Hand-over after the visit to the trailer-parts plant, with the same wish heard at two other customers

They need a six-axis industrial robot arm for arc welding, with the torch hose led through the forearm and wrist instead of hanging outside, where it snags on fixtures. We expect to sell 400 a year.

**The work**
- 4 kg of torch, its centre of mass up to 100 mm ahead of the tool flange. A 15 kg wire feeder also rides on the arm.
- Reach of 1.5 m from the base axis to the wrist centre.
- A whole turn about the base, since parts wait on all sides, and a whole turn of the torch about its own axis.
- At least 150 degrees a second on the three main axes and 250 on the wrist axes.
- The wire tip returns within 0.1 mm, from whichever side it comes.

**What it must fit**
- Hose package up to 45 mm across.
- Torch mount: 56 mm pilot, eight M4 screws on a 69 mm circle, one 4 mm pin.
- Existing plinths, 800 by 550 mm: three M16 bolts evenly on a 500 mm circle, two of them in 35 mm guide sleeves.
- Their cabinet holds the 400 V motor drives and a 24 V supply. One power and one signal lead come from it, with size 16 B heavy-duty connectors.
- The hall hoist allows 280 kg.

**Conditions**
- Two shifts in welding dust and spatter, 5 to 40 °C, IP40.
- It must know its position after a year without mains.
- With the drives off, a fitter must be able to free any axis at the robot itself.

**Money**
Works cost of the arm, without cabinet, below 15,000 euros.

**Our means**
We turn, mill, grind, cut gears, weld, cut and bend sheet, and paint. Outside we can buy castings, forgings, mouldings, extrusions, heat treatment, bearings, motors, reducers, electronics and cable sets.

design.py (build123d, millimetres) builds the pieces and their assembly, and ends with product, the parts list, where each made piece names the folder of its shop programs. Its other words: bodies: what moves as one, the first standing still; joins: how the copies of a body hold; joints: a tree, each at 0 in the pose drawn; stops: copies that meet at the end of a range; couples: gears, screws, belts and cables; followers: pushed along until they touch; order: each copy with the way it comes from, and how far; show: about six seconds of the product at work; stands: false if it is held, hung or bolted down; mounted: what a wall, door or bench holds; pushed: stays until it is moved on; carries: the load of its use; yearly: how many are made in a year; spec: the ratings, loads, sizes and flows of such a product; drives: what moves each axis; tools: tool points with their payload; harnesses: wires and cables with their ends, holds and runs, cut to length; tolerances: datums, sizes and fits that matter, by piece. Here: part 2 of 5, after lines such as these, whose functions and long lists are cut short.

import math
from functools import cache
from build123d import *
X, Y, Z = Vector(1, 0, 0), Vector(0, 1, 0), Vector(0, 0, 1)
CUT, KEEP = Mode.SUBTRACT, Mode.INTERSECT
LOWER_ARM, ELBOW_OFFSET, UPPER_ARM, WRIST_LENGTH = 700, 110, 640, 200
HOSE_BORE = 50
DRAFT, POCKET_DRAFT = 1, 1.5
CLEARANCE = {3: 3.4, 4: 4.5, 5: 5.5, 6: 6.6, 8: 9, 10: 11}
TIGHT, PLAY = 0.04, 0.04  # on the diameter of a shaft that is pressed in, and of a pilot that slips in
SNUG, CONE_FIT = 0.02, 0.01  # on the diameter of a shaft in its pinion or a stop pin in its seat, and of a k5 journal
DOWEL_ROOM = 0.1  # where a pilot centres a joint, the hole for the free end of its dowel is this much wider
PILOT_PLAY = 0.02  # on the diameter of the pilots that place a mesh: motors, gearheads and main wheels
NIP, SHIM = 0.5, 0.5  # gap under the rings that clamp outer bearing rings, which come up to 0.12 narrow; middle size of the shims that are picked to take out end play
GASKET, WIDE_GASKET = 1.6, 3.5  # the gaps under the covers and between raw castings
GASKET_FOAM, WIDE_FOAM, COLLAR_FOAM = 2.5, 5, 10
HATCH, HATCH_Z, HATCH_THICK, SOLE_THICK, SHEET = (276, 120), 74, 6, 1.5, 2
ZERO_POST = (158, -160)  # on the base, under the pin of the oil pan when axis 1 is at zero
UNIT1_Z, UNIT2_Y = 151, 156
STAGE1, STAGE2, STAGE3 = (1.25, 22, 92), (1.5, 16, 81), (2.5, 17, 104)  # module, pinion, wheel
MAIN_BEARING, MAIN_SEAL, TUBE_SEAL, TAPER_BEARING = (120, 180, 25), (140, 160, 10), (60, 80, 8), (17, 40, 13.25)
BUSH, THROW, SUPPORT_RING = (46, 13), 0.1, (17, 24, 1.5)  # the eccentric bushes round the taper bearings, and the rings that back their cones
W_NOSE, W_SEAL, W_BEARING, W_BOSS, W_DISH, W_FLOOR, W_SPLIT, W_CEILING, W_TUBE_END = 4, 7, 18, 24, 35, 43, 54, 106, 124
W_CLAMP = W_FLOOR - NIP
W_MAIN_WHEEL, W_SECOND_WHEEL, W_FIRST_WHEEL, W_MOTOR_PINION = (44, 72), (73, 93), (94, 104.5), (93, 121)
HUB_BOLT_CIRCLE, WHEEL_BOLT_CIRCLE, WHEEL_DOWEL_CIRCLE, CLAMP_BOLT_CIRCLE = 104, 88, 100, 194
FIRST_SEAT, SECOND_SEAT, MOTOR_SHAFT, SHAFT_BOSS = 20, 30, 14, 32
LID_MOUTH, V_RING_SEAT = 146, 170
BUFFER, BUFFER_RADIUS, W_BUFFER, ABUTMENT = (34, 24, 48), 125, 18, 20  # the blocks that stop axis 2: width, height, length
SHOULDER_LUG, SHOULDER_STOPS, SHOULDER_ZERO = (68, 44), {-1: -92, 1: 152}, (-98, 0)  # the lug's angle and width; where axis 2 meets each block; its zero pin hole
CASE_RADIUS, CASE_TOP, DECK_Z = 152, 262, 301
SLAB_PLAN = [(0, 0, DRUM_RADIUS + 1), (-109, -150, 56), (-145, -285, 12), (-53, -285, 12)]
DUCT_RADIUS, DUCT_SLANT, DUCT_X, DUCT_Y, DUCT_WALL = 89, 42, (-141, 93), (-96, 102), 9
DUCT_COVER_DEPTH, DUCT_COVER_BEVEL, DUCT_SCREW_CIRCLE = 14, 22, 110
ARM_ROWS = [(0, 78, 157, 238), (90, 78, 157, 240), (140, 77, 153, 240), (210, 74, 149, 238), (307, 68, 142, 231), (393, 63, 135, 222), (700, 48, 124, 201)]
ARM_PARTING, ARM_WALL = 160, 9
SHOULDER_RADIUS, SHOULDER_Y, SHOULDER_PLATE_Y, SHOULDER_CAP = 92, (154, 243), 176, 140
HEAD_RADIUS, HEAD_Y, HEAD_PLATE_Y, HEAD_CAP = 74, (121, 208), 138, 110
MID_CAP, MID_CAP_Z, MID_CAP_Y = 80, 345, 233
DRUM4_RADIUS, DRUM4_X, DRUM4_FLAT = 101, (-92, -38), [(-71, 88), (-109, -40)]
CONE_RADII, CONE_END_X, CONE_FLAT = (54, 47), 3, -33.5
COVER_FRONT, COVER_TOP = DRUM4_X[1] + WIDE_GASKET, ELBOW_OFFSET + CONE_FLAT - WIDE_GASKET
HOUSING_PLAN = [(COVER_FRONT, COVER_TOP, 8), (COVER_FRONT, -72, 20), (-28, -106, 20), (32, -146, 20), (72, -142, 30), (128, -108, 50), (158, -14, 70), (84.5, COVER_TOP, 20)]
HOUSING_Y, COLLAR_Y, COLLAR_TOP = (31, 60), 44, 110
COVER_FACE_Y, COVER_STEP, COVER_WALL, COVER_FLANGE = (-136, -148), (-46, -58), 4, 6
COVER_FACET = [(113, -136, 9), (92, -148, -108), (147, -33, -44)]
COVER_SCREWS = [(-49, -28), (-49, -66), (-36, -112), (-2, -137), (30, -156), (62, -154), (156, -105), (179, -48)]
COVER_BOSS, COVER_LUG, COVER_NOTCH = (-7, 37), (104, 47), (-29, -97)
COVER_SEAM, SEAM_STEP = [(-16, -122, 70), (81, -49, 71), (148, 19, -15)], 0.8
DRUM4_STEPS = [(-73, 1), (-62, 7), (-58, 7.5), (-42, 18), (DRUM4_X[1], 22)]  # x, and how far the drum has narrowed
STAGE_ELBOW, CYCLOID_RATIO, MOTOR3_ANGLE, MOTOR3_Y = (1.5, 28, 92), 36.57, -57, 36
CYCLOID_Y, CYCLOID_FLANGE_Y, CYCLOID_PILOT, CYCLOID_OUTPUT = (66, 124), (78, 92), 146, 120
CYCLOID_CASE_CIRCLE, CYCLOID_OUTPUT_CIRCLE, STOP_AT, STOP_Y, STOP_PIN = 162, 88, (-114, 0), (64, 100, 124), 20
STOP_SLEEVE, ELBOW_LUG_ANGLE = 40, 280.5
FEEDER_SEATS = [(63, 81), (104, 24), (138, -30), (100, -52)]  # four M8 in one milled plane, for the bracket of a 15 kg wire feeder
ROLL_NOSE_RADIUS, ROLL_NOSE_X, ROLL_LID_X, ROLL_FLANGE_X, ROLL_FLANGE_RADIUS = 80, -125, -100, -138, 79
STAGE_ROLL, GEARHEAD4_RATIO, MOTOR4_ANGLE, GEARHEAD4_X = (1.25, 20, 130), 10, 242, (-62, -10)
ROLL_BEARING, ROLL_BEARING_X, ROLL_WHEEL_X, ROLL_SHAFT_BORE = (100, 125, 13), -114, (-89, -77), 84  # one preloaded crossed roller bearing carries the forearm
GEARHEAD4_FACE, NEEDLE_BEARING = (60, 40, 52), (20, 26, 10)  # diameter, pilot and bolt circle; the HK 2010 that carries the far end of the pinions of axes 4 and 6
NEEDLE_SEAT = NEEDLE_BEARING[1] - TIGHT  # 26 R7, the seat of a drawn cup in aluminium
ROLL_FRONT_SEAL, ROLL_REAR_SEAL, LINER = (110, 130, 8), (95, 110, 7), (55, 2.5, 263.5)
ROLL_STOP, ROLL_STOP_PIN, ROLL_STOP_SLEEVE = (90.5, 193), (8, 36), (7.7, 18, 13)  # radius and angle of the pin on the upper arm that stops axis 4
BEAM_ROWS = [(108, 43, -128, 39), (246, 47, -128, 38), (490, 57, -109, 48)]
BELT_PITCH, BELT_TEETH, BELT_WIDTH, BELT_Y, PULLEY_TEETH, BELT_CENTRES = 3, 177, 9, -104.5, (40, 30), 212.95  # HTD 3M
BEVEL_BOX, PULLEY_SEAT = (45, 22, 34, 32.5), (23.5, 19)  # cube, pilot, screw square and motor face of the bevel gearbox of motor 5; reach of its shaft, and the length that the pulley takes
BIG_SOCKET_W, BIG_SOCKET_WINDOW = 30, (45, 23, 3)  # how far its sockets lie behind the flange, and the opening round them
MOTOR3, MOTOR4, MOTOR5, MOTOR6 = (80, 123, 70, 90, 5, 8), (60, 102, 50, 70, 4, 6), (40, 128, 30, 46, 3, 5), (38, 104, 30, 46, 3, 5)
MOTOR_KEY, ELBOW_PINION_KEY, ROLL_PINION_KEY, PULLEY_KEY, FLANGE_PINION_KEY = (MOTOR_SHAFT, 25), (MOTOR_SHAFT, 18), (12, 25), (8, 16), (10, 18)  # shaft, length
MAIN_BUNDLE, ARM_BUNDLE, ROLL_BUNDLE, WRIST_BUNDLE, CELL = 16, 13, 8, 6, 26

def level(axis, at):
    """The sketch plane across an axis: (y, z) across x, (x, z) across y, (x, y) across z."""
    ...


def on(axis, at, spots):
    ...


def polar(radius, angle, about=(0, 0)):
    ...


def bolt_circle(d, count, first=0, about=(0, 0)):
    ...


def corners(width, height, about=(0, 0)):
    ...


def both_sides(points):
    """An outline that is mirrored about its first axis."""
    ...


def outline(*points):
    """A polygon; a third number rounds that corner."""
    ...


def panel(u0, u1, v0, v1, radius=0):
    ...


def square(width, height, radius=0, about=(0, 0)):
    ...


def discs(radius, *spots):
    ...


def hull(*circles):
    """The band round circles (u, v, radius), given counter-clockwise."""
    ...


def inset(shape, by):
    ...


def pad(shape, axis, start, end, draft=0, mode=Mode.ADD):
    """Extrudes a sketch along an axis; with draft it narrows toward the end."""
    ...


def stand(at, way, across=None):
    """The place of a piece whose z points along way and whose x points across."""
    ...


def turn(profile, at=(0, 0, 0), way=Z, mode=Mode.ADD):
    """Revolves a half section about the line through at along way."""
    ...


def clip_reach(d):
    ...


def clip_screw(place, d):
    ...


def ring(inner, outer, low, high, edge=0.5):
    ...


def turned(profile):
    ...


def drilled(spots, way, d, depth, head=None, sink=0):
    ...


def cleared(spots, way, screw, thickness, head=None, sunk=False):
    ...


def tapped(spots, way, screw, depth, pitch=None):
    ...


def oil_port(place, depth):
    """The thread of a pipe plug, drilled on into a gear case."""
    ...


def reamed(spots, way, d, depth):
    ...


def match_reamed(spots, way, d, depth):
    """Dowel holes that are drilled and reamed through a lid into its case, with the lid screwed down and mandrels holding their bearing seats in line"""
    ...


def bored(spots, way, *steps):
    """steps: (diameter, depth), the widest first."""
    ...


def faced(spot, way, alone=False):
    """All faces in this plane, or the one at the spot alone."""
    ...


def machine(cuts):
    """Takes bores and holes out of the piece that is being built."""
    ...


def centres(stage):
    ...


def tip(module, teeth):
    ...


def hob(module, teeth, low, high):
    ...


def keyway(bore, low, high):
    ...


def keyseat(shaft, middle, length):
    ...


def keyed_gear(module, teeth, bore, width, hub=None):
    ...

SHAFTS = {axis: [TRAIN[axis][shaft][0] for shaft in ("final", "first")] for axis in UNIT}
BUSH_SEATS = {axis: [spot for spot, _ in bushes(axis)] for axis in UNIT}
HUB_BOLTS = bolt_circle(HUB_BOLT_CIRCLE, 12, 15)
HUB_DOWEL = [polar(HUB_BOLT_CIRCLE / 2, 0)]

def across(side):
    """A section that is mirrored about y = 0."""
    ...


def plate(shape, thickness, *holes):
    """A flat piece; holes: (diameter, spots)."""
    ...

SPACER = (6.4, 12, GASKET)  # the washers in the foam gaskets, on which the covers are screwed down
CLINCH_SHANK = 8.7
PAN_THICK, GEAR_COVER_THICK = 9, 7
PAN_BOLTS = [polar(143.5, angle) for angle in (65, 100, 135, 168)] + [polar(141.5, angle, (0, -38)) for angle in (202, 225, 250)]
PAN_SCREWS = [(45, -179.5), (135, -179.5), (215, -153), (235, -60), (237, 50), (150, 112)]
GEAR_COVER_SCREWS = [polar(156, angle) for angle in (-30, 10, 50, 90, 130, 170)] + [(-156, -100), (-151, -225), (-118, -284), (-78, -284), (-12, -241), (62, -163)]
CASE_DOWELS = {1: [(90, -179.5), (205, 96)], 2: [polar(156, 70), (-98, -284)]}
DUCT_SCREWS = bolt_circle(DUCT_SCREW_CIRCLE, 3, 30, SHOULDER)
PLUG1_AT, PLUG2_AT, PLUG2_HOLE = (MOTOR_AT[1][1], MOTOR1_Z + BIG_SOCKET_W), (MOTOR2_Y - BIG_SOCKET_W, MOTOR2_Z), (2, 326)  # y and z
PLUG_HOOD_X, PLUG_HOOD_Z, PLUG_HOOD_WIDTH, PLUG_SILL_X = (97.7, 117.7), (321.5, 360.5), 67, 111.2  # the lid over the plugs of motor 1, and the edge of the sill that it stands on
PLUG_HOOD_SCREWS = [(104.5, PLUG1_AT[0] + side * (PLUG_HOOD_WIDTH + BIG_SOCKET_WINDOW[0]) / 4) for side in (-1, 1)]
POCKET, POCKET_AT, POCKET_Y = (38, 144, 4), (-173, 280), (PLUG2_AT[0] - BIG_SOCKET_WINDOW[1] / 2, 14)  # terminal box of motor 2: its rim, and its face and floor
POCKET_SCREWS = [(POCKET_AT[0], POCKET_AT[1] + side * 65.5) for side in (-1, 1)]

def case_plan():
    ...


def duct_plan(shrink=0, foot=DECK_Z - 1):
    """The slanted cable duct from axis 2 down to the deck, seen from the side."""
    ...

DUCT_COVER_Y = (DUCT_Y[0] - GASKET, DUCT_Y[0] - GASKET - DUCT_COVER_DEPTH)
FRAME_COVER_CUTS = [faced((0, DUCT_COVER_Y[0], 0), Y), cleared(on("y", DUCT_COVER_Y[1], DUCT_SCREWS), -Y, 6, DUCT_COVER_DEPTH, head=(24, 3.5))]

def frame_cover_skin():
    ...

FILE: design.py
@cache
def frame_cover_casting():
    rim, face = DUCT_COVER_Y
    with BuildPart() as cover:
        add(frame_cover_skin())
        with BuildPart(mode=CUT):
            loft([level("y", y) * duct_plan(shrink, DECK_Z + lift) for y, shrink, lift in ((rim, DUCT_WALL, 8), (face + 5, DUCT_COVER_BEVEL + 3, 12))], ruled=True)
            pad(discs(17, *DUCT_SCREWS), "y", face + 4, rim + 1, 20, CUT)
    return cover.part


def make_frame_cover():
    with BuildPart() as cover:
        add(frame_cover_casting())
        machine(FRAME_COVER_CUTS)
    return cover.part


def make_frame_gasket():
    return plate(duct_plan(0.5, DECK_Z), GASKET_FOAM, (SPACER[1], DUCT_SCREWS))


def make_terminal_cover():
    """Shuts in the plugs of motor 2; its edge bears on the motor's collar"""
    return plate(square(*POCKET, POCKET_AT), HATCH_THICK, (CLEARANCE[4], POCKET_SCREWS))


PLUG_HOOD_CUTS = [cleared([(y, PLUG_HOOD_Z[1], x - PLUG_HOOD_X[0]) for x, y in PLUG_HOOD_SCREWS], Y, 5, PLUG_HOOD_Z[1] - PLUG_HOOD_Z[0])]


def plug_hood_outline():
    (y, z), (low, high), (width, height, corner), half = PLUG1_AT, PLUG_HOOD_Z, BIG_SOCKET_WINDOW, PLUG_HOOD_WIDTH / 2
    return outline((y - half, low), (y + half, low), (y + half, high, 1), (y - half, high, 1)) - panel(y - width / 2, y + width / 2, low - 5, z + height / 2, corner)


def make_plug_hood():
    """Lifts off, and leaves both plugs of motor 1 open from above and from either side"""
    with BuildPart() as hood:
        pad(plug_hood_outline(), "z", 0, PLUG_HOOD_X[1] - PLUG_HOOD_X[0])
        machine(PLUG_HOOD_CUTS)
    return hood.part


def make_hood_gasket():
    return plate(plug_hood_outline(), GASKET_FOAM)


def make_motor_collar():
    """Closes the gap between the side of motor 2 and the frame, round its two plugs"""
    return plate(square(58, 34, 6) - square(*BIG_SOCKET_WINDOW[:2], 1), COLLAR_FOAM)


def gear_lid(axis, plan, thickness, dish, nose):
    """What the oil pan of axis 1 and the gear cover of axis 2 share: plate, dish, bearing housing and shaft bosses."""
    pad(plan, "z", W_SPLIT, W_SPLIT - thickness, 2)
    turn([(0, W_NOSE), (nose - 0.2, W_NOSE), (nose, 12), (104, 12), (105, W_DISH), (dish - 1, W_DISH), (dish, W_SPLIT - 2), (0, W_SPLIT - 2)])
    pad(discs(SHAFT_BOSS, *SHAFTS[axis]), "z", W_SPLIT - 2, W_BOSS, 3)
    pad(discs(LID_MOUTH / 2), "z", W_NOSE, W_SPLIT, mode=CUT)


def gear_lid_cuts(axis, thickness):
    return [faced((0, 0, W_SPLIT), Z), faced((0, 0, W_CLAMP), Z),
            bored([(0, 0, W_CLAMP)], Z, (BEARING_SEAT, W_CLAMP - W_BEARING), (MAIN_SEAL[1], W_CLAMP - W_SEAL)),
            bored(on("z", W_SPLIT, BUSH_SEATS[axis]), Z, (53, W_SPLIT - W_FLOOR), (BUSH[0], W_SPLIT - W_FLOOR + TAPER_BEARING[2])),
            tapped(on("z", W_CLAMP, CLAMP_SCREWS), Z, 6, 15.5),
            match_reamed(on("z", W_SPLIT - thickness, CASE_DOWELS[axis]), -Z, 8, thickness + 2)]


BEARING_SEAT = MAIN_BEARING[1] + PLAY
CLAMP_RING, CLAMP_SCREWS, CLAMP_SINK = (164, 210, 0, 13), bolt_circle(CLAMP_BOLT_CIRCLE, 16), 6.5
WHEEL_RECESS = [(0, W_CLAMP), (106, W_CLAMP), (107, W_FLOOR - 1), (134, W_FLOOR - 1), (135, W_SPLIT), (0, W_SPLIT)]
DRAIN_AT, COVER_PLUGS, W_PLUG = (185, -120), [(-98, -240), (-138, -50)], W_DISH + 3
BUFFER_SEATS = {side: Rot(0, 0, SHOULDER_LUG[0] + stop) * Pos(BUFFER_RADIUS, side * (SHOULDER_LUG[1] / 2 + BUFFER[2])) for side, stop in SHOULDER_STOPS.items()}
BUFFER_BACKS = [seat * stand((0, side * ABUTMENT, W_BUFFER), Y * side) for side, seat in BUFFER_SEATS.items()]
OIL_PAN_CUTS = [*gear_lid_cuts(1, PAN_THICK), cleared(on("z", W_SPLIT, PAN_BOLTS), Z, 8, W_SPLIT - W_DISH), cleared(on("z", W_SPLIT, PAN_SCREWS), Z, 8, PAN_THICK),
                faced((0, 0, W_PLUG), -Z), tapped([(*DRAIN_AT, W_PLUG)], -Z, 16, 19)]
GEAR_COVER_CUTS = [*gear_lid_cuts(2, GEAR_COVER_THICK), cleared(on("z", W_SPLIT, GEAR_COVER_SCREWS), Z, 8, GEAR_COVER_THICK),
                   faced((0, 0, W_PLUG), -Z), tapped(on("z", W_PLUG, COVER_PLUGS), -Z, 16, 19), reamed([(*SHOULDER_ZERO, 12)], -Z, 4, 6),
                   *[cleared([back.position], back.z_axis.direction, 6, ABUTMENT) for back in BUFFER_BACKS]]


@cache
def oil_pan_casting():
    with BuildPart() as pan:
        gear_lid(1, case_plan(), PAN_THICK, CASE_RADIUS - 0.5, 94)
        pad(discs(13, DRAIN_AT), "z", W_SPLIT - 2, W_PLUG, 3)
        pad(panel(218, 239, -146, -76, 4), "z", W_SPLIT - 2, W_DISH - 6, 3)  # pad for the zero mark
        pad(discs(10, ZERO_POST), "z", W_SPLIT - 2, W_BOSS, 3)
        for x, y in PAN_BOLTS[4:]:
            pad(hull((x, y, 8), (0.8 * x, 0.8 * y, 8)), "z", W_SPLIT - PAN_THICK + 0.5, W_DISH, 3)
        pad(outline((10, -171, 12), (118, -171, 12), (118, -90), (10, -126, 12)), "z", W_SPLIT - 2, W_DISH - 6, 3)  # rib under the gear train
        pad(panel(-150, -100, -11.5, 11.5, 3), "z", W_DISH + 6, 6, 1.2)  # lug that meets the stop lever
        turn(WHEEL_RECESS, mode=CUT)
    return pan.part


def make_oil_pan():
    with BuildPart() as pan:
        add(oil_pan_casting())
        machine(OIL_PAN_CUTS)
    return pan.part


@cache
def gear_cover_casting():
    with BuildPart() as cover:
        gear_lid(2, hull(*SLAB_PLAN), GEAR_COVER_THICK, 143, V_RING_SEAT / 2)
        pad(discs(14, *COVER_PLUGS), "z", W_SPLIT - 2, W_PLUG, 3)
        pad(discs(13, COVER_PLUGS[1]), "z", W_DISH - 1, W_PLUG, 3, CUT)
        pad(hull(*[(*shaft, 22) for shaft in SHAFTS[2]]), "z", W_SPLIT - 2, W_BOSS + 1, 3)  # web between the shaft bosses
        for side, seat in BUFFER_SEATS.items():  # the abutment that backs each buffer, and the bed that keeps it from turning
            pad(seat * square(BUFFER[0], ABUTMENT + 1.2, 3, (0, side * ABUTMENT / 2)), "z", W_SPLIT - 2, W_NOSE + 3, 1.1)
            pad(seat * square(BUFFER[0] - 2, 26, 3, (0, -side * 9)), "z", W_SPLIT - 2, W_BUFFER + BUFFER[1] / 2 + 0.5, 3)
        turn(WHEEL_RECESS, mode=CUT)
    return cover.part


def make_gear_cover():
    with BuildPart() as cover:
        add(gear_cover_casting())
        machine(GEAR_COVER_CUTS)
    return cover.part


# ---------------------------------------------------------------- gear units of axes 1 and 2
WHEEL_BOLTS, WHEEL_PILOT = bolt_circle(WHEEL_BOLT_CIRCLE, len(HUB_BOLTS)), 68  # the screws stand between those that enter the hub from its other face
WHEEL_DOWEL = [polar(WHEEL_DOWEL_CIRCLE / 2, 15)]
HUB = [(26, 0, 2), (MAIN_SEAL[0] / 2 - PLAY / 2, 0, 0.5), (MAIN_SEAL[0] / 2 - PLAY / 2, W_BEARING - SHIM, 1), (MAIN_BEARING[0] / 2, W_BEARING - SHIM), (MAIN_BEARING[0] / 2, W_FLOOR, 1),
       ((WHEEL_PILOT - PILOT_PLAY) / 2, W_FLOOR), ((WHEEL_PILOT - PILOT_PLAY) / 2, W_FLOOR + 6, 0.5), (TUBE_SEAL[0] / 2, W_FLOOR + 6, 0.5), (TUBE_SEAL[0] / 2, 24), (26, 24)]
HUB_CUTS = [tapped(on("z", 0, HUB_BOLTS), -Z, 10, 18), reamed(on("z", 0, HUB_DOWEL), -Z, 8, 10),
            tapped(on("z", W_FLOOR, WHEEL_BOLTS), Z, 10, 19), reamed(on("z", W_FLOOR, WHEEL_DOWEL), Z, 8, 10)]
CABLE_TUBE = ring(52, TUBE_SEAL[0] + 1.5 * TIGHT, 24, W_TUBE_END, 1.2)
WHEEL_GROOVE = (70, 109, 58)  # radii and floor of the room for the clamp ring
MAIN_WHEEL = [(WHEEL_PILOT / 2, W_FLOOR, 1), (WHEEL_GROOVE[0] + 2, W_FLOOR), (WHEEL_GROOVE[0] + 2, W_MAIN_WHEEL[0]), (tip(*STAGE3[::2]), W_MAIN_WHEEL[0], 0.5),
              (tip(*STAGE3[::2]), W_MAIN_WHEEL[1], 0.5), (WHEEL_PILOT / 2, W_MAIN_WHEEL[1], 1)]
MAIN_WHEEL_CUTS = [cleared(on("z", W_MAIN_WHEEL[1], WHEEL_BOLTS), Z, 10, W_MAIN_WHEEL[1] - W_FLOOR), reamed(on("z", W_MAIN_WHEEL[1], WHEEL_DOWEL), Z, 8.2, W_MAIN_WHEEL[1] - W_FLOOR + 1),
                   drilled(on("z", W_MAIN_WHEEL[1], bolt_circle(2 * WHEEL_GROOVE[0] + 12, 6)), Z, 10, W_MAIN_WHEEL[1] - WHEEL_GROOVE[2] + 1)]  # oil ways to the rollers of the main bearing
CLAMP_RING_CUTS = [cleared(on("z", CLAMP_RING[3], CLAMP_SCREWS), Z, 6, CLAMP_RING[3], head=(11, CLAMP_SINK))]
BUSH_CUTS = [drilled([(-(BUSH[0] + TAPER_BEARING[1]) / 4, 0, BUSH[1])], Z, 1.5, 0.5)]  # marks the thick side


def pinion_shaft(*body):
    """The half section of a shaft's body, with a journal at each end."""
    journal = (TAPER_BEARING[0] + CONE_FIT) / 2
    return [(0, W_FLOOR - 12), (journal, W_FLOOR - 12, 0.8), (journal, body[0][1]), *body, (journal, body[-1][1]), (journal, W_CEILING + 12, 0.8), (0, W_CEILING + 12)]


def pinion_and_seat(neck, stage, teeth, seat, end):
    return [(neck / 2, teeth[0]), *[(tip(*stage[:2]), w, 0.5) for w in teeth], ((seat + TIGHT) / 2, teeth[1]), ((seat + TIGHT) / 2, end, 0.5)]


FINAL_TEETH, FIRST_TEETH = (W_MAIN_WHEEL[0], W_SECOND_WHEEL[0]), (W_SECOND_WHEEL[0] - 1, W_FIRST_WHEEL[0])
FINAL_NECK, FIRST_NECK = 24, 20.8
FINAL_SHAFT = pinion_shaft((FINAL_NECK / 2, W_FLOOR), *pinion_and_seat(FINAL_NECK, STAGE3, FINAL_TEETH, SECOND_SEAT, W_SECOND_WHEEL[1]), (FINAL_NECK / 2, W_SECOND_WHEEL[1]), (FINAL_NECK / 2, W_CEILING))
FIRST_SHAFT = pinion_shaft((FIRST_NECK / 2, W_FLOOR + SUPPORT_RING[2]), *pinion_and_seat(FIRST_NECK, STAGE2, FIRST_TEETH, FIRST_SEAT, W_FIRST_WHEEL[1]))
SECOND_KEY, FIRST_KEY = (SECOND_SEAT, sum(W_SECOND_WHEEL) / 2, 18), (FIRST_SEAT, sum(W_FIRST_WHEEL) / 2, 10)  # shaft, middle, length
SECOND_WHEEL = (*STAGE2[::2], SECOND_SEAT, W_SECOND_WHEEL[1] - W_SECOND_WHEEL[0])  # module, teeth, bore, width
FIRST_WHEEL = (*STAGE1[::2], FIRST_SEAT, W_FIRST_WHEEL[1] - W_FIRST_WHEEL[0])
MOTOR_PINION = (*STAGE1[:2], MOTOR_SHAFT, W_MOTOR_PINION[1] - W_MOTOR_PINION[0])


def make_output_hub():
    with BuildPart() as hub:
        turn(HUB)
        machine(HUB_CUTS)
    return hub.part


def make_hub_shim():
    return plate(discs(69) - discs(MAIN_BEARING[0] / 2 + 0.3), SHIM)


def make_cable_tube():
    return turned(CABLE_TUBE)


def make_main_wheel():
    with BuildPart() as wheel:
        turn(MAIN_WHEEL)
        pad(discs(WHEEL_GROOVE[1]) - discs(WHEEL_GROOVE[0]), "z", W_FLOOR, WHEEL_GROOVE[2], mode=CUT)
        machine(MAIN_WHEEL_CUTS)
        hob(*STAGE3[::2], *W_MAIN_WHEEL)
    return wheel.part


def make_clamp_ring():
    with BuildPart() as clamp:
        turn(ring(*CLAMP_RING))
        machine(CLAMP_RING_CUTS)
    return clamp.part


def make_eccentric_bush():
    """A shaft's two bushes are pressed in with their marks at the angle that leaves 0.03 of backlash at the tightest spot, as the tester and the measured bores give it."""
    d, length = BUSH
    with BuildPart() as bush:
        turn([(0, 0), ((d + TIGHT) / 2, 0, 0.5), ((d + TIGHT) / 2, length, 0.5), (0, length)])
        pad(discs(TAPER_BEARING[1] / 2, (THROW, 0)), "z", 0, length, mode=CUT)
        turn([(0, length - 1), (TAPER_BEARING[1] / 2 - 0.6, length - 1), (TAPER_BEARING[1] / 2 + 0.4, length), (0, length)], mode=CUT)
        machine(BUSH_CUTS)
    return bush.part


def make_final_shaft():
    with BuildPart() as shaft:
        turn(FINAL_SHAFT)
        hob(*STAGE3[:2], *FINAL_TEETH)
        keyseat(*SECOND_KEY)
    return shaft.part


def make_first_shaft():
    with BuildPart() as shaft:
        turn(FIRST_SHAFT)
        hob(*STAGE2[:2], *FIRST_TEETH)
        keyseat(*FIRST_KEY)
    return shaft.part


def make_second_wheel():
    return keyed_gear(*SECOND_WHEEL)


def make_first_wheel():
    return keyed_gear(*FIRST_WHEEL)


def make_motor_pinion():
    return keyed_gear(*MOTOR_PINION)


# ---------------------------------------------------------------- lower arm
HEAD = (0, LOWER_ARM)
ELBOW_BOLTS, ELBOW_DOWEL = bolt_circle(CYCLOID_OUTPUT_CIRCLE, 8, 22.5), [polar(CYCLOID_OUTPUT_CIRCLE / 2, 0)]
ARM_CLIP_Y, SHOULDER_WASHER, ELBOW_WASHER = 172, 4, 3
ARM_EARTH = Vector(-22, ARM_CLIP_Y, MID_CAP_Z)
HEAD_WALL = 17  # the risers on the rim feed the head's plate through it
SHOULDER_LUG_Y = UNIT2_Y - W_BUFFER - BUFFER[1] / 2 + 2
LOWER_ARM_CUTS = [
    faced((0, SHOULDER_Y[0], 0), -Y), bored([(0, SHOULDER_Y[0], 0)], -Y, (MAIN_SEAL[0], UNIT2_Y - SHOULDER_Y[0])),
    faced((0, HEAD_Y[0], 0), -Y), bored(on("y", HEAD_Y[0], [HEAD]), -Y, (CYCLOID_OUTPUT, CYCLOID_Y[1] - HEAD_Y[0])),
    faced((0, SHOULDER_Y[1], 0), Y), bored([(0, SHOULDER_Y[1], 0)], Y, (SHOULDER_CAP, 10), (SHOULDER_CAP - 4, SHOULDER_Y[1] - SHOULDER_PLATE_Y)),
    faced((0, HEAD_Y[1], 0), Y), bored(on("y", HEAD_Y[1], [HEAD]), Y, (HEAD_CAP, 8), (HEAD_CAP - 4, HEAD_Y[1] - HEAD_PLATE_Y)),
    faced((0, MID_CAP_Y, 0), Y), bored([(0, MID_CAP_Y, MID_CAP_Z)], Y, (MID_CAP, 8), (MID_CAP - 4, 22)),
    cleared(on("y", UNIT2_Y, HUB_BOLTS), -Y, 10, SHOULDER_PLATE_Y - UNIT2_Y), reamed(on("y", UNIT2_Y, HUB_DOWEL), -Y, 8 + DOWEL_ROOM, 11),
    cleared([p + Z * LOWER_ARM for p in on("y", CYCLOID_Y[1], ELBOW_BOLTS)], -Y, 8, HEAD_PLATE_Y - CYCLOID_Y[1]),
    reamed([p + Z * LOWER_ARM for p in on("y", CYCLOID_Y[1], ELBOW_DOWEL)], -Y, 6 + DOWEL_ROOM, 9),
    reamed(on("y", SHOULDER_Y[0], [SHOULDER_ZERO]), -Y, 4, 7), tapped([(clip_reach(ARM_BUNDLE), ARM_CLIP_Y, MID_CAP_Z), ARM_EARTH], Y, 6, 13.5)]


def shoulder_lug():
    return Rot(0, 0, SHOULDER_LUG[0]) * square(BUFFER[0], SHOULDER_LUG[1], 3, (BUFFER_RADIUS, 0))


def arm_section(z, half, inner, outer, wall=0):
    slope = math.tan(math.radians(1.2 * DRAFT))
    if wall:
        return level("z", z) * panel(wall - half, half - wall, inner + wall, outer - wall, 6)
    return level("z", z) * across([(half + 1 - slope * abs(y - ARM_PARTING), y) for y in (inner, ARM_PARTING, outer)])


@cache
def lower_arm_skin():
    with BuildPart() as arm:
        loft([arm_section(*row) for row in ARM_ROWS], ruled=True)
        turn([(0, SHOULDER_Y[0]), (SHOULDER_RADIUS - 0.3, SHOULDER_Y[0]), (SHOULDER_RADIUS, ARM_PARTING), (SHOULDER_RADIUS - 5, SHOULDER_Y[1]), (0, SHOULDER_Y[1])], way=Y)
        turn([(0, HEAD_Y[0]), (HEAD_RADIUS - 1, HEAD_Y[0]), (HEAD_RADIUS, ARM_PARTING), (HEAD_RADIUS - 1, HEAD_Y[1], 2), (0, HEAD_Y[1])], Z * LOWER_ARM, Y)
        pad(discs(MID_CAP / 2 + 9, (0, MID_CAP_Z)), "y", MID_CAP_Y - 16, MID_CAP_Y, 8)
        pad(shoulder_lug(), "y", ARM_PARTING, SHOULDER_LUG_Y, 1.2)  # stop lug of axis 2
        pad(hull((*SHOULDER_ZERO, 7), (-80, 0, 12)), "y", ARM_PARTING, SHOULDER_Y[0], 2)  # ear for the zero pin of axis 2
        for lug in (panel(96, 132, -17, 17, 4), panel(128, 137, -4, 4, 2)):  # stop lug of axis 3, and the rib on it that marks the zero
            pad(Pos(*HEAD) * Rot(0, 0, ELBOW_LUG_ANGLE) * lug, "y", 134, STOP_Y[1] + 3, 2)
    return arm.part


@cache
def lower_arm_casting():
    with BuildPart() as arm:
        add(lower_arm_skin())
        with BuildPart(mode=CUT):
            loft([arm_section(*row, ARM_WALL) for row in ARM_ROWS], ruled=True)
            pad(discs(SHOULDER_CAP / 2 + 6), "y", SHOULDER_Y[0], SHOULDER_Y[1] - 13)
            pad(discs(HEAD_RADIUS - HEAD_WALL, HEAD), "y", HEAD_Y[0], HEAD_Y[1] - 11)
            pad(discs(SHOULDER_RADIUS - 8), "y", 100, SHOULDER_PLATE_Y + 2, mode=CUT)
            pad(hull((10, 60, 24), (*polar(BUFFER_RADIUS, SHOULDER_LUG[0]), 34)), "y", 100, SHOULDER_PLATE_Y - 6, mode=CUT)  # backs the stop lug
            pad(discs(HEAD_RADIUS - 4, HEAD), "y", 100, HEAD_PLATE_Y + 2, mode=CUT)
            pad(panel(-32, 28, MID_CAP_Z - 11, MID_CAP_Z + 11, 8), "y", 100, ARM_CLIP_Y, mode=CUT)
            turn([(0, SHOULDER_Y[0]), (34, SHOULDER_Y[0]), (40, SHOULDER_PLATE_Y + 3), (0, SHOULDER_PLATE_Y + 3)], way=Y)
            turn([(0, HEAD_Y[0]), (22, HEAD_Y[0]), (34, HEAD_PLATE_Y + 3), (0, HEAD_PLATE_Y + 3)], Z * LOWER_ARM, Y)
    return arm.part


def make_lower_arm():
    with BuildPart() as arm:
        add(lower_arm_casting())
        machine(LOWER_ARM_CUTS)
    return arm.part


def make_shoulder_washer():
    return plate(discs(63) - discs(42), SHOULDER_WASHER, (CLEARANCE[10], HUB_BOLTS))


def make_elbow_washer():
    return plate(discs(52.5) - discs(35), ELBOW_WASHER, (CLEARANCE[8], ELBOW_BOLTS))


# ---------------------------------------------------------------- arm housing, axis 3
MOTOR3_AT = polar(centres(STAGE_ELBOW), MOTOR3_ANGLE)
MOTOR4_AT = polar(centres(STAGE_ROLL), MOTOR4_ANGLE)  # (y, z) from axis 4

MOTOR3_SCREWS, CYCLOID_HOLES = bolt_circle(MOTOR3[3], 4, 45, MOTOR3_AT), bolt_circle(CYCLOID_CASE_CIRCLE, 12, MOTOR3_ANGLE)
CYCLOID_SCREWS = CYCLOID_HOLES[1:]  # none over the pinion
GEARHEAD4_SCREWS, GEARHEAD4_SINK = bolt_circle(GEARHEAD4_FACE[2], 4, MOTOR4_ANGLE + 45, MOTOR4_AT), 22
ROLL_SCREWS = [polar(93, angle) for angle in (-48, -12, 38, 70, 100, 140, 187, 205, 278)] + [polar(123, MOTOR4_ANGLE + side * 5) for side in (-1, 1)]
ROLL_DOWELS, CONE_SCREWS = [polar(93, 54), polar(93, 214)], [polar(49, angle) for angle in (0, 90, 180)]
PLUG_POSTS, PLUG_POST_Y = [(52, 38), (84, 38)], 24
STAY_X, STAY_THICK = -14, 3
ELBOW_CLAMP, ROLL_CLAMP = stand((STAY_X + STAY_THICK, -90, -15), X, -Z), stand((12, 8, 54), Z, Y)
ELBOW_CLAMP_SCREW, ROLL_CLAMP_SCREW = clip_screw(ELBOW_CLAMP, ARM_BUNDLE), clip_screw(ROLL_CLAMP, ROLL_BUNDLE)
STAY_SCREWS = [(y, ELBOW_CLAMP_SCREW.Z) for y in (2, 16)]
STOP_LOCK = Vector(STOP_AT[0], 84, STOP_AT[1])  # a set screw holds the stop pin in its seat
HOUSING_EARTHS = [(120, -25), (116, 4)]
# Level plug and drain of axis 3; drain of axis 4
HOUSING_PORTS = [stand(on("y", 60, [polar(93, 228)])[0], on("y", 0, [polar(1, 228)])[0], Y), stand(on("y", CYCLOID_FLANGE_Y[0], [polar(107, MOTOR3_ANGLE)])[0], Y),
                 stand(on("x", DRUM4_X[0] + 10, [polar(140, MOTOR4_ANGLE, (0, ELBOW_OFFSET))])[0], (0, *polar(1, MOTOR4_ANGLE)))]
HOUSING_CUTS = [
    faced((0, CYCLOID_FLANGE_Y[0], 0), Y), bored([(0, CYCLOID_FLANGE_Y[0], 0)], Y, (CYCLOID_PILOT, 28), (52, 35), (44, 40)),
    tapped(on("y", CYCLOID_FLANGE_Y[0], CYCLOID_SCREWS), Y, 6, 14), reamed(on("y", STOP_Y[1], [STOP_AT]), Y, STOP_PIN, STOP_Y[1] - STOP_Y[0]),
    faced((0, MOTOR3_Y, 0), -Y), bored(on("y", MOTOR3_Y, [MOTOR3_AT]), -Y, (MOTOR3[2], 4.6), (48, 34)), tapped(on("y", MOTOR3_Y, MOTOR3_SCREWS), -Y, 5, 9.5),
    tapped(on("y", HOUSING_Y[0], COVER_SCREWS), -Y, 6, 15), tapped(on("y", PLUG_POST_Y, PLUG_POSTS + HOUSING_EARTHS), -Y, 5, 11.5), tapped([ROLL_CLAMP_SCREW], Z, 5, 10),
    tapped(on("x", STAY_X, STAY_SCREWS), X, 5, 15.5), tapped([STOP_LOCK - X * STOP_SLEEVE / 2], -X, 6, 13),
    tapped(on("y", CYCLOID_FLANGE_Y[0], FEEDER_SEATS), Y, 8, 16), *[oil_port(place, depth) for place, depth in zip(HOUSING_PORTS, (22, 12, 25))],
    faced((DRUM4_X[0], 0, 0), -X), bored([(DRUM4_X[0], 0, ELBOW_OFFSET)], -X, (170, 18), (116, 41), (ROLL_REAR_SEAL[1], 49), (86, 55)),
    *[dict(cut, spots=[spot + Z * ELBOW_OFFSET for spot in cut["spots"]]) for cut in (
        bored(on("x", DRUM4_X[0], [MOTOR4_AT]), -X, (48, 18), (32, 26)), tapped(on("x", DRUM4_X[0], ROLL_SCREWS), -X, 5, 14), match_reamed(on("x", DRUM4_X[0], ROLL_DOWELS), -X, 6, 10),
        cleared(on("x", DRUM4_X[0], GEARHEAD4_SCREWS), -X, 5, GEARHEAD4_X[0] - DRUM4_X[0], head=(9.5, GEARHEAD4_SINK)), cleared(on("x", DRUM4_X[1] - 5, CONE_SCREWS), -X, 4, 5, sunk=True),
        bored(on("x", DRUM4_X[1], [MOTOR4_AT]), X, (GEARHEAD4_FACE[0] + 2, DRUM4_X[1] - GEARHEAD4_X[0]), (GEARHEAD4_FACE[1], DRUM4_X[1] - GEARHEAD4_X[0] + 4.5)))]]


def roll_drum(shrink=0):
    """The gear case of axis 4 across x: a drum with a flat on one side and a bulge round the pinion."""
    (y0, z0), (y1, z1) = DRUM4_FLAT
    return hull((0, 0, DRUM4_RADIUS - shrink), (*MOTOR4_AT, 37 - min(shrink, 2))) - outline((y0 + 0.7 * shrink, z0), (-130, z0), (-130, z1), (y1 + 0.7 * shrink, z1))


def cover_flange():
    return hull(*[(*spot, 9) for spot in COVER_SCREWS[:6]], *[(*spot, 13) for spot in COVER_SCREWS[6:]], (124, 6, 10))


@cache
def arm_housing_casting():
    """Its mould parts at y = 0."""
    lift = Pos(0, ELBOW_OFFSET)
    with BuildPart() as housing:
        pad(outline(*HOUSING_PLAN), "y", *HOUSING_Y, DRAFT)
        pad(cover_flange(), "y", HOUSING_Y[0], HOUSING_Y[0] + 12, 2)
        pad(outline((-42, 60), (94, 60), (53, COLLAR_TOP, 70), (-42, COLLAR_TOP)), "y", COLLAR_Y, HOUSING_Y[1] + 2, 2)
        turn([(0, 42), (82, 42), (90.6, 58), (90, CYCLOID_FLANGE_Y[0]), (0, CYCLOID_FLANGE_Y[0])], way=Y)
        pad(lift * (discs(CONE_RADII[0] + 1.5) - panel(-60, 60, -60, CONE_FLAT - WIDE_GASKET)), "x", DRUM4_X[1], 100, mode=CUT)
        pad(discs(33.6, MOTOR3_AT), "y", HOUSING_Y[1], CYCLOID_FLANGE_Y[0], 2)
        pad(hull((*STOP_AT, STOP_SLEEVE / 2 + 2), (-66, -16, 36)), "y", 53, CYCLOID_FLANGE_Y[0] - 1, 2)  # ear and post of the stop pin of axis 3
        pad(discs(STOP_SLEEVE / 2 + 0.3, STOP_AT), "y", 70, STOP_Y[1], 1.5)
        pad(Rot(0, 0, ELBOW_LUG_ANGLE) * panel(118, 137, -4, 4, 2.5), "y", HOUSING_Y[1], STOP_Y[1], 1.5)  # zero mark of axis 3
        pad(discs(10.5, *FEEDER_SEATS), "y", HOUSING_Y[1] - 4, CYCLOID_FLANGE_Y[0], 2)
        for port in HOUSING_PORTS[::2]:
            extrude(port * discs(9), amount=12, dir=-port.z_axis.direction)
        pad(discs(8.8, (-54, 47)), "y", -70, -98, 2)
        pad(lift * roll_drum(), "x", DRUM4_X[0], DRUM4_STEPS[0][0])
        loft([level("x", x) * lift * roll_drum(shrink) for x, shrink in DRUM4_STEPS], ruled=True)
        pad(discs(93.6), "y", CYCLOID_Y[1], CYCLOID_FLANGE_Y[0], 2, CUT)
        with BuildPart():  # closes the cover's open front
            pad(outline((44, -15.5), (-88, -13, 14), (-88, 75, 14), (44, 78)), "x", -50, DRUM4_X[1])
            pad(outline((-49.5, 44), (-46.5, -88), (DRUM4_X[1], -88), (DRUM4_X[1], 44)), "z", -20, 80, mode=KEEP)
        with BuildPart(mode=CUT):  # room for the plugs and seat of motor 3
            pad(inset(outline(*HOUSING_PLAN), 6), "y", HOUSING_Y[0], 52, POCKET_DRAFT)
            for boss, top in ((discs(81.5), 43), (square(83, 83, 8, MOTOR3_AT), MOTOR3_Y), (discs(31.5), 39)):
                pad(boss, "y", 60, top, POCKET_DRAFT, CUT)
        pad(discs(8, *PLUG_POSTS, *HOUSING_EARTHS), "y", 54, PLUG_POST_Y, 2)
        for root, end, y in (((3.5, 20.5, ROLL_CLAMP_SCREW.Z - 17, ROLL_CLAMP_SCREW.Z), (5, 19, ROLL_CLAMP_SCREW.Z - 14, ROLL_CLAMP_SCREW.Z), 3), ((-28, STAY_X, -39, -20), (-27, STAY_X, -37.5, -21.5), -5)):
            loft([level("y", 45) * panel(*root), level("y", y) * panel(*end)], ruled=True)  # posts of the roll clamp and the clip stay
        pad(panel(-31, -25, -38, -21), "y", 45, HOUSING_Y[0], DRAFT)  # ties the stay's post to the wall, below the cover's rim
    return housing.part


def make_arm_housing():
    with BuildPart() as housing:
        add(arm_housing_casting())
        machine(HOUSING_CUTS)
    return housing.part


COVER_RIM_Y = HOUSING_Y[0] - GASKET
HOUSING_COVER_CUTS = [faced((0, COVER_RIM_Y, 0), Y), cleared(on("y", COVER_RIM_Y, COVER_SCREWS), Y, 6, COVER_FLANGE),
                      tapped(on("y", COVER_FACE_Y[0] - 10, [COVER_BOSS]), -Y, 8, 17)]


def cover_body(wall=0):
    upper, lower = (y + wall for y in COVER_FACE_Y)
    a, b, c = (Vector(point) for point in COVER_FACET)
    with BuildPart() as body:
        pad(inset(outline(*HOUSING_PLAN), wall + SEAM_STEP), "y", COVER_RIM_Y, lower - 1, DRAFT)
        pad(outline((40, 90), (upper, 90), (upper, COVER_STEP[0] - wall, 8 + wall), (lower, COVER_STEP[1] - wall, 12 - wall), (lower, -160), (40, -160)), "x", -60, 170, mode=KEEP)
        split(bisect_by=Plane(a, z_dir=(b - a).cross(c - a)).offset(-wall), keep=Keep.BOTTOM)
    return body.part


@cache
def housing_cover_skin():
    with BuildPart() as cover:
        add(cover_body())
        sharp = [edge for edge in cover.edges() if edge.center().Y < COVER_RIM_Y - 1 and is_sharp(cover.part, edge)]
        fillet(sharp, 4.5)
        pad(cover_flange(), "y", COVER_RIM_Y, COVER_RIM_Y - COVER_FLANGE, 3)
        pad(panel(-86, COVER_RIM_Y, -15, COVER_TOP - 2), "x", COVER_FRONT, COVER_FRONT + 9)  # lands of the front and cone gaskets
        pad(panel(COVER_FRONT, CONE_END_X, -38, COVER_RIM_Y), "z", COVER_TOP - 9, COVER_TOP)
        pad(discs(21, COVER_BOSS), "y", COVER_FACE_Y[0] + 3, COVER_FACE_Y[0] - 10, 3)  # mounting boss for a hose guide
        for spot, top in ((COVER_LUG, -34), ((133, -76), 2)):  # lugs that fend off the hose
            pad(discs(10, spot), "y", top + 22, top, 3)
        pad(discs(11.4, COVER_NOTCH), "y", COVER_FACE_Y[1], COVER_FACE_Y[0], 2, CUT)
        with BuildPart():  # the seam that runs aslant over the top and down to the flange is a step
            a, b, c = (Vector(point) for point in COVER_SEAM)
            pad(outline(*HOUSING_PLAN), "y", COVER_RIM_Y, COVER_FACE_Y[0] + 6, DRAFT)
            split(bisect_by=Plane(b, z_dir=(b - a).cross(c - a)), keep=Keep.TOP)
    return cover.part


def is_sharp(shape, edge):
    normals = [face.normal_at(edge @ 0.5) for face in shape.faces() if any(edge.is_same(other) for other in face.edges())]
    return len(normals) == 2 and normals[0].get_angle(normals[1]) > 5


@cache
def cover_room():
    with BuildPart() as room:
        add(cover_body(COVER_WALL))
        pad(discs(14, (COVER_LUG[0] + 2, COVER_LUG[1] + 2)), "y", COVER_FACE_Y[0], -30, DRAFT, CUT)
        pad(discs(11.5 + COVER_WALL, COVER_NOTCH), "y", COVER_FACE_Y[1], COVER_FACE_Y[0] + COVER_WALL, 2, CUT)
    return room.part


@cache
def housing_cover_casting():
    with BuildPart() as cover:
        add(housing_cover_skin())
        add(cover_room(), mode=CUT)
        turn([(0, -94), (5, -90), (8, -80), (8, -34), (0, -34)], (COVER_LUG[0] + 2, 0, COVER_LUG[1] + 2), Y, CUT)
        pad(panel(-77, 40, -6, 60, 6), "x", COVER_FRONT, -24, POCKET_DRAFT, CUT)  # passes gearhead 4
        pad(panel(-50, -7, -27, 40, 6), "z", COVER_TOP, 50, POCKET_DRAFT, CUT)  # passes the wrist harness, under the inlet cone
    return cover.part


def make_housing_cover():
    with BuildPart() as cover:
        add(housing_cover_casting())
        machine(HOUSING_COVER_CUTS)
    return cover.part


def make_housing_gasket():
    shape = outline(*HOUSING_PLAN) + cover_flange() - inset(outline(*HOUSING_PLAN), 6) - panel(-70, -7, -3, 90)
    return plate(shape, GASKET_FOAM, (SPACER[1], COVER_SCREWS))


def make_front_gasket():
    """Between the cover's open front and the gear case of axis 4"""
    return plate(outline((COVER_RIM_Y - 1, -13), (-84, -13, 8), (-84, COVER_TOP - 3, 8), (-38, COVER_TOP - 3), (-38, COVER_TOP - 1.5), (-27, COVER_TOP - 1.5), (-27, 60), (-77, 60, 6), (-77, -6, 6), (COVER_RIM_Y - 1, -6)), WIDE_FOAM)


def make_cone_gasket():
    """Round the wrist harness, between the cover and the flat of the inlet cone"""
    return plate(panel(DRUM4_X[1], CONE_END_X - 2, -36, 38) - panel(-50, -7, -27, 28, 6), WIDE_FOAM)


PLUG_SHELF_Z, PLUG_SPOTS, PLUG_WINDOW, BRACKET_X, BRACKET_ENDS, BRACKET_THICK = 20, [(x, 4) for x in (38, 56, 74, 92)], (10, 19), (28, 102), (-10, 44), SHEET


def make_plug_bracket():
    """Holds the four plug pairs between the main and the wrist harness"""
    t, y, z, (edge, top) = BRACKET_THICK, PLUG_POST_Y, PLUG_SHELF_Z, BRACKET_ENDS
    with BuildPart() as bracket:
        pad(outline((edge, z), (y, z, 2 * t), (y, top), (y - t, top), (y - t, z + t, t), (edge, z + t)), "x", *BRACKET_X)
        pad(discs(CLEARANCE[5] / 2, *PLUG_POSTS), "y", y, y - t, mode=CUT)
        for spot in PLUG_SPOTS:
            pad(square(*PLUG_WINDOW, 1, spot), "z", z, z + t, mode=CUT)
    return bracket.part


def make_clip_stay():
    """Holds the elbow's clip at the far side of the motor bay, so that 235 of the harness lie along axis 3"""
    clip = (ELBOW_CLAMP_SCREW.Y, ELBOW_CLAMP_SCREW.Z)
    return plate(hull((*clip, 9), (*STAY_SCREWS[1], 9)), STAY_THICK, (CLEARANCE[5], STAY_SCREWS), (CLINCH_SHANK, [clip]))


CYCLOID_INPUT = 52  # the elbow wheel slides onto it by hand, over its key and up to its shoulder, and is bonded there, so that the reducer's bearings take no force
ELBOW_WHEEL, ELBOW_PINION, ELBOW_MESH_Y = (*STAGE_ELBOW[::2], CYCLOID_INPUT + TIGHT + PLAY, 10), (*STAGE_ELBOW[:2], MOTOR_SHAFT, 22), 57
ELBOW_WHEEL_Y = ELBOW_MESH_Y + ELBOW_WHEEL[3] / 2
ELBOW_PINION_Y = ELBOW_WHEEL_Y + 1
ELBOW_SEAL, ELBOW_TUBE_SEAT, ELBOW_TUBE_Y = (40, 52, 7), 42, (39, 54, 100)  # the tube's end, the end of its hardened land and the start of its seat; the land clears the carrier's bore by 1
ELBOW_TUBE = [(18, ELBOW_TUBE_Y[0], 0.7), (ELBOW_SEAL[0] / 2, ELBOW_TUBE_Y[0], 0.7), (ELBOW_SEAL[0] / 2, ELBOW_TUBE_Y[2]), ((ELBOW_TUBE_SEAT + TIGHT) / 2, ELBOW_TUBE_Y[2], 0.5),
              ((ELBOW_TUBE_SEAT + TIGHT) / 2, CYCLOID_Y[1]), (22.5, CYCLOID_Y[1]), (22.5, CYCLOID_Y[1] + 2, 0.5), (18, CYCLOID_Y[1] + 2, 2)]


def make_elbow_wheel():
    return keyed_gear(*ELBOW_WHEEL)


def make_elbow_pinion():
    return keyed_gear(*ELBOW_PINION)


def make_elbow_tube():
    return turned(ELBOW_TUBE)


# ---------------------------------------------------------------- axis 4
FILLER_ANGLE = 113
ROLL_FILLER = stand((ROLL_LID_X - 8, *polar(93, FILLER_ANGLE)), (0, *polar(1, FILLER_ANGLE)))
ROLL_RING_X = ROLL_BEARING_X + ROLL_BEARING[2]
ROLL_RING, ROLL_RING_SCREWS = (116, 150, ROLL_RING_X, ROLL_RING_X + 10), bolt_circle(136, 12, 8)  # clamps the bearing's outer ring in the lid
ROLL_RING_CUTS = [cleared(on("z", ROLL_RING[3], ROLL_RING_SCREWS), Z, 5, ROLL_RING[3] - ROLL_RING_X, sunk=True)]
ROLL_LID_CUTS = [faced((DRUM4_X[0], 0, 0), X), bored([(DRUM4_X[0], 0, 0)], X, (ROLL_RING[1] + 2, DRUM4_X[0] - ROLL_RING_X + NIP), (ROLL_BEARING[1], DRUM4_X[0] - ROLL_BEARING_X), (118, 34)),
                 bored(on("x", DRUM4_X[0], [MOTOR4_AT]), X, (NEEDLE_SEAT, NEEDLE_BEARING[2] + 0.5), (NEEDLE_BEARING[0] + 2, 15)), tapped(on("x", ROLL_RING_X - NIP, ROLL_RING_SCREWS), X, 5, 11),
                 cleared(on("x", DRUM4_X[0], ROLL_SCREWS), X, 5, DRUM4_X[0] - ROLL_LID_X), match_reamed(on("x", ROLL_LID_X, ROLL_DOWELS), -X, 6, 9),
                 bored([(ROLL_NOSE_X, 0, 0)], -X, ROLL_FRONT_SEAL[1:]), drilled(on("x", DRUM4_X[0], [polar(80, FILLER_ANGLE)]), X, 6, 17), oil_port(ROLL_FILLER, 15)]


@cache
def roll_lid_casting():
    with BuildPart() as lid:
        pad(roll_drum(), "x", DRUM4_X[0], ROLL_LID_X, 2)
        pad(discs(ROLL_NOSE_RADIUS + 1), "x", ROLL_LID_X, ROLL_NOSE_X, 2)
        pad(panel(-87, -74, -8, 8, 2), "x", ROLL_LID_X, ROLL_NOSE_X, 1.5)  # zero mark of axis 4
        pad(panel(-86.3, -80.5, -7, 7, 2), "x", ROLL_NOSE_X, ROLL_FLANGE_X + 3.5, 1.5)
        pad(panel(-82, -60, 14, 44, 2), "x", ROLL_LID_X, ROLL_NOSE_X + 3, 1.5)  # pad for the calibration tool
        pad(discs(NEEDLE_BEARING[1] / 2 + 6, MOTOR4_AT), "x", ROLL_LID_X, ROLL_LID_X - 12, 3)  # boss of the needle bearing
        pad(Rot(0, 0, FILLER_ANGLE) * panel(74, 93, -9.5, 9.5, 3), "x", ROLL_LID_X, ROLL_NOSE_X + 8, 1.5)  # boss of the oil filler
        for inner, end in ((70, ROLL_NOSE_X + 1), (ROLL_FLANGE_RADIUS + 1.5, ROLL_FLANGE_X - 7)):  # stop lug
            pad(Rot(0, 0, ROLL_STOP[1] - 180) * outline(*both_sides([(inner, 0.245 * inner, 3), (97.5, 23.9, 3)])), "x", ROLL_LID_X, end, 1.2)
    return lid.part


def make_roll_lid():
    with BuildPart() as lid:
        add(roll_lid_casting())
        machine(ROLL_LID_CUTS)
    return lid.part


# Levels of the hollow shaft and what it carries run along x
ARM_SCREWS, ARM_DOWEL, ARM_PILOT = [polar(69, side * angle) for angle in (20, 75, 110) for side in (-1, 1)], [polar(69, 0)], 96
NUT_THREAD, NUT_X = (100, 1.5), (-72, -65)
HOLLOW_SHAFT = [(ROLL_SHAFT_BORE / 2, ROLL_FLANGE_X - 3, 1), ((ARM_PILOT - PLAY) / 2, ROLL_FLANGE_X - 3, 0.5), ((ARM_PILOT - PLAY) / 2, ROLL_FLANGE_X), (ROLL_FLANGE_RADIUS, ROLL_FLANGE_X, 0.5),
                (ROLL_FLANGE_RADIUS, ROLL_NOSE_X - 1, 0.5), (ROLL_FRONT_SEAL[0] / 2, ROLL_NOSE_X - 1), (ROLL_FRONT_SEAL[0] / 2, ROLL_BEARING_X, 1), (ROLL_BEARING[0] / 2, ROLL_BEARING_X),
                (ROLL_BEARING[0] / 2, NUT_X[1], 1), (ROLL_REAR_SEAL[0] / 2, NUT_X[1]), (ROLL_REAR_SEAL[0] / 2, -44, 1), (ROLL_SHAFT_BORE / 2, -44, 1)]
HOLLOW_SHAFT_CUTS = [tapped(on("z", ROLL_FLANGE_X, ARM_SCREWS), -Z, 6, 14), reamed(on("z", ROLL_FLANGE_X, ARM_DOWEL), -Z, 6, 8)]
ROLL_KEY = (ROLL_BEARING[0], sum(ROLL_WHEEL_X) / 2 + 0.5, 16)
ROLL_HUB_X = (ROLL_RING_X, NUT_X[0])
ROLL_WHEEL = [(50, ROLL_HUB_X[0], 0.5), (56, ROLL_HUB_X[0], 1), (56, ROLL_WHEEL_X[0]), (tip(*STAGE_ROLL[::2]), ROLL_WHEEL_X[0], 0.5), (tip(*STAGE_ROLL[::2]), ROLL_WHEEL_X[1], 0.5),
              (56, ROLL_WHEEL_X[1]), (56, ROLL_HUB_X[1], 1), (50, ROLL_HUB_X[1], 0.5)]
ROLL_PINION, ROLL_PINION_X = (*STAGE_ROLL[:2], ROLL_PINION_KEY[0], 27, (NEEDLE_BEARING[0], 15)), DRUM4_X[0] - NEEDLE_BEARING[2] - 0.5
ROLL_NUT_OUTSIDE = 113
ROLL_NUT_CUTS = [drilled(on("z", NUT_X[1], bolt_circle(106.5, 4, 45)), Z, 3, 3), tapped([(ROLL_NUT_OUTSIDE / 2, 0, sum(NUT_X) / 2)], X, 3, 8)]


def make_hollow_shaft():
    with BuildPart() as shaft:
        turn(HOLLOW_SHAFT)
        keyseat(*ROLL_KEY)
        machine(HOLLOW_SHAFT_CUTS)
    return shaft.part


def make_roll_wheel():
    with BuildPart() as wheel:
        turn(ROLL_WHEEL)
        keyway(ROLL_BEARING[0], *ROLL_HUB_X)
        hob(*STAGE_ROLL[::2], *ROLL_WHEEL_X)
    return wheel.part


def make_roll_clamp_ring():
    with BuildPart() as clamp:
        turn(ring(*ROLL_RING))
        machine(ROLL_RING_CUTS)
    return clamp.part


def make_roll_pinion():
    return keyed_gear(*ROLL_PINION)


def make_roll_nut():
    with BuildPart() as nut:
        turn(ring(NUT_THREAD[0], ROLL_NUT_OUTSIDE, *NUT_X))
        machine(ROLL_NUT_CUTS)
    return nut.part


INLET_SEAT, LINER_SEAT = 60, LINER[0] - 2 * TIGHT  # the fit only steadies the liner, which is trapped between this ring and the lip in the upper arm
INLET_CONE = [(43, DRUM4_X[1]), (CONE_RADII[0], DRUM4_X[1]), (CONE_RADII[0], DRUM4_X[1] + 5), (CONE_RADII[1] + 1, CONE_END_X - 4), (CONE_RADII[1] - 3, CONE_END_X),
              (INLET_SEAT / 2, CONE_END_X, 0.5), (INLET_SEAT / 2, -8), (40, -8)]
INLET_CONE_CUTS = [tapped(on("z", DRUM4_X[1], CONE_SCREWS), -Z, 4, 8.5)]
INLET_RING = [(LINER_SEAT / 2, -10, 0.5), ((INLET_SEAT + 0.09) / 2, -10, 0.5), ((INLET_SEAT + 0.09) / 2, CONE_END_X), (32, CONE_END_X), (32, CONE_END_X + 2, 0.5),
              (HOSE_BORE / 2, CONE_END_X + 2, 3), (HOSE_BORE / 2, -2), (LINER_SEAT / 2, -2)]


def make_inlet_cone():
    with BuildPart() as cone:
        turn(INLET_CONE)
        pad(panel(-60, 60, -60, CONE_FLAT), "z", DRUM4_X[1], CONE_END_X, mode=CUT)
        machine(INLET_CONE_CUTS)
    return cone.part


def make_inlet_ring():
    return turned(INLET_RING)


def make_hose_liner():
    d, wall, length = LINER
    return plate(discs(d / 2) - discs(d / 2 - wall), length)


# ---------------------------------------------------------------- upper arm, axis 5
BEAM_X = (BEAM_ROWS[0][0], BEAM_ROWS[-1][0])
ROOT_X = UPPER_ARM + ROLL_FLANGE_X
BEAM_SCREWS, BEAM_DOWELS = [(-64, -35), *both_sides([(-90, 47)]), (-64, 47)], both_sides([(-77, 47)])  # the first head stands back from the wrist at its stop
SIDE_SCREWS = both_sides([(146, 35.5), (352, 42.5)]) + [(481, 0)]
MOTOR5_AT, MOTOR_PLATE = (BELT_CENTRES, 0), 3
MOTOR5_POSTS, BEVEL_SCREWS, PLATE_TIE_AT = [(BELT_CENTRES - 34, 0), *both_sides([(BELT_CENTRES + 70, 37)])], corners(BEVEL_BOX[2], BEVEL_BOX[2]), (-32, 27.5)
BEAM_CLIPS = [(124, -91, 0), (400, -52, 22)]
HOSE_BOSS, STOP_BOSS = (329, -73, 52), (BEAM_X[1], *polar(*ROLL_STOP))  # for a hose guide, and for the stop pin of axis 4
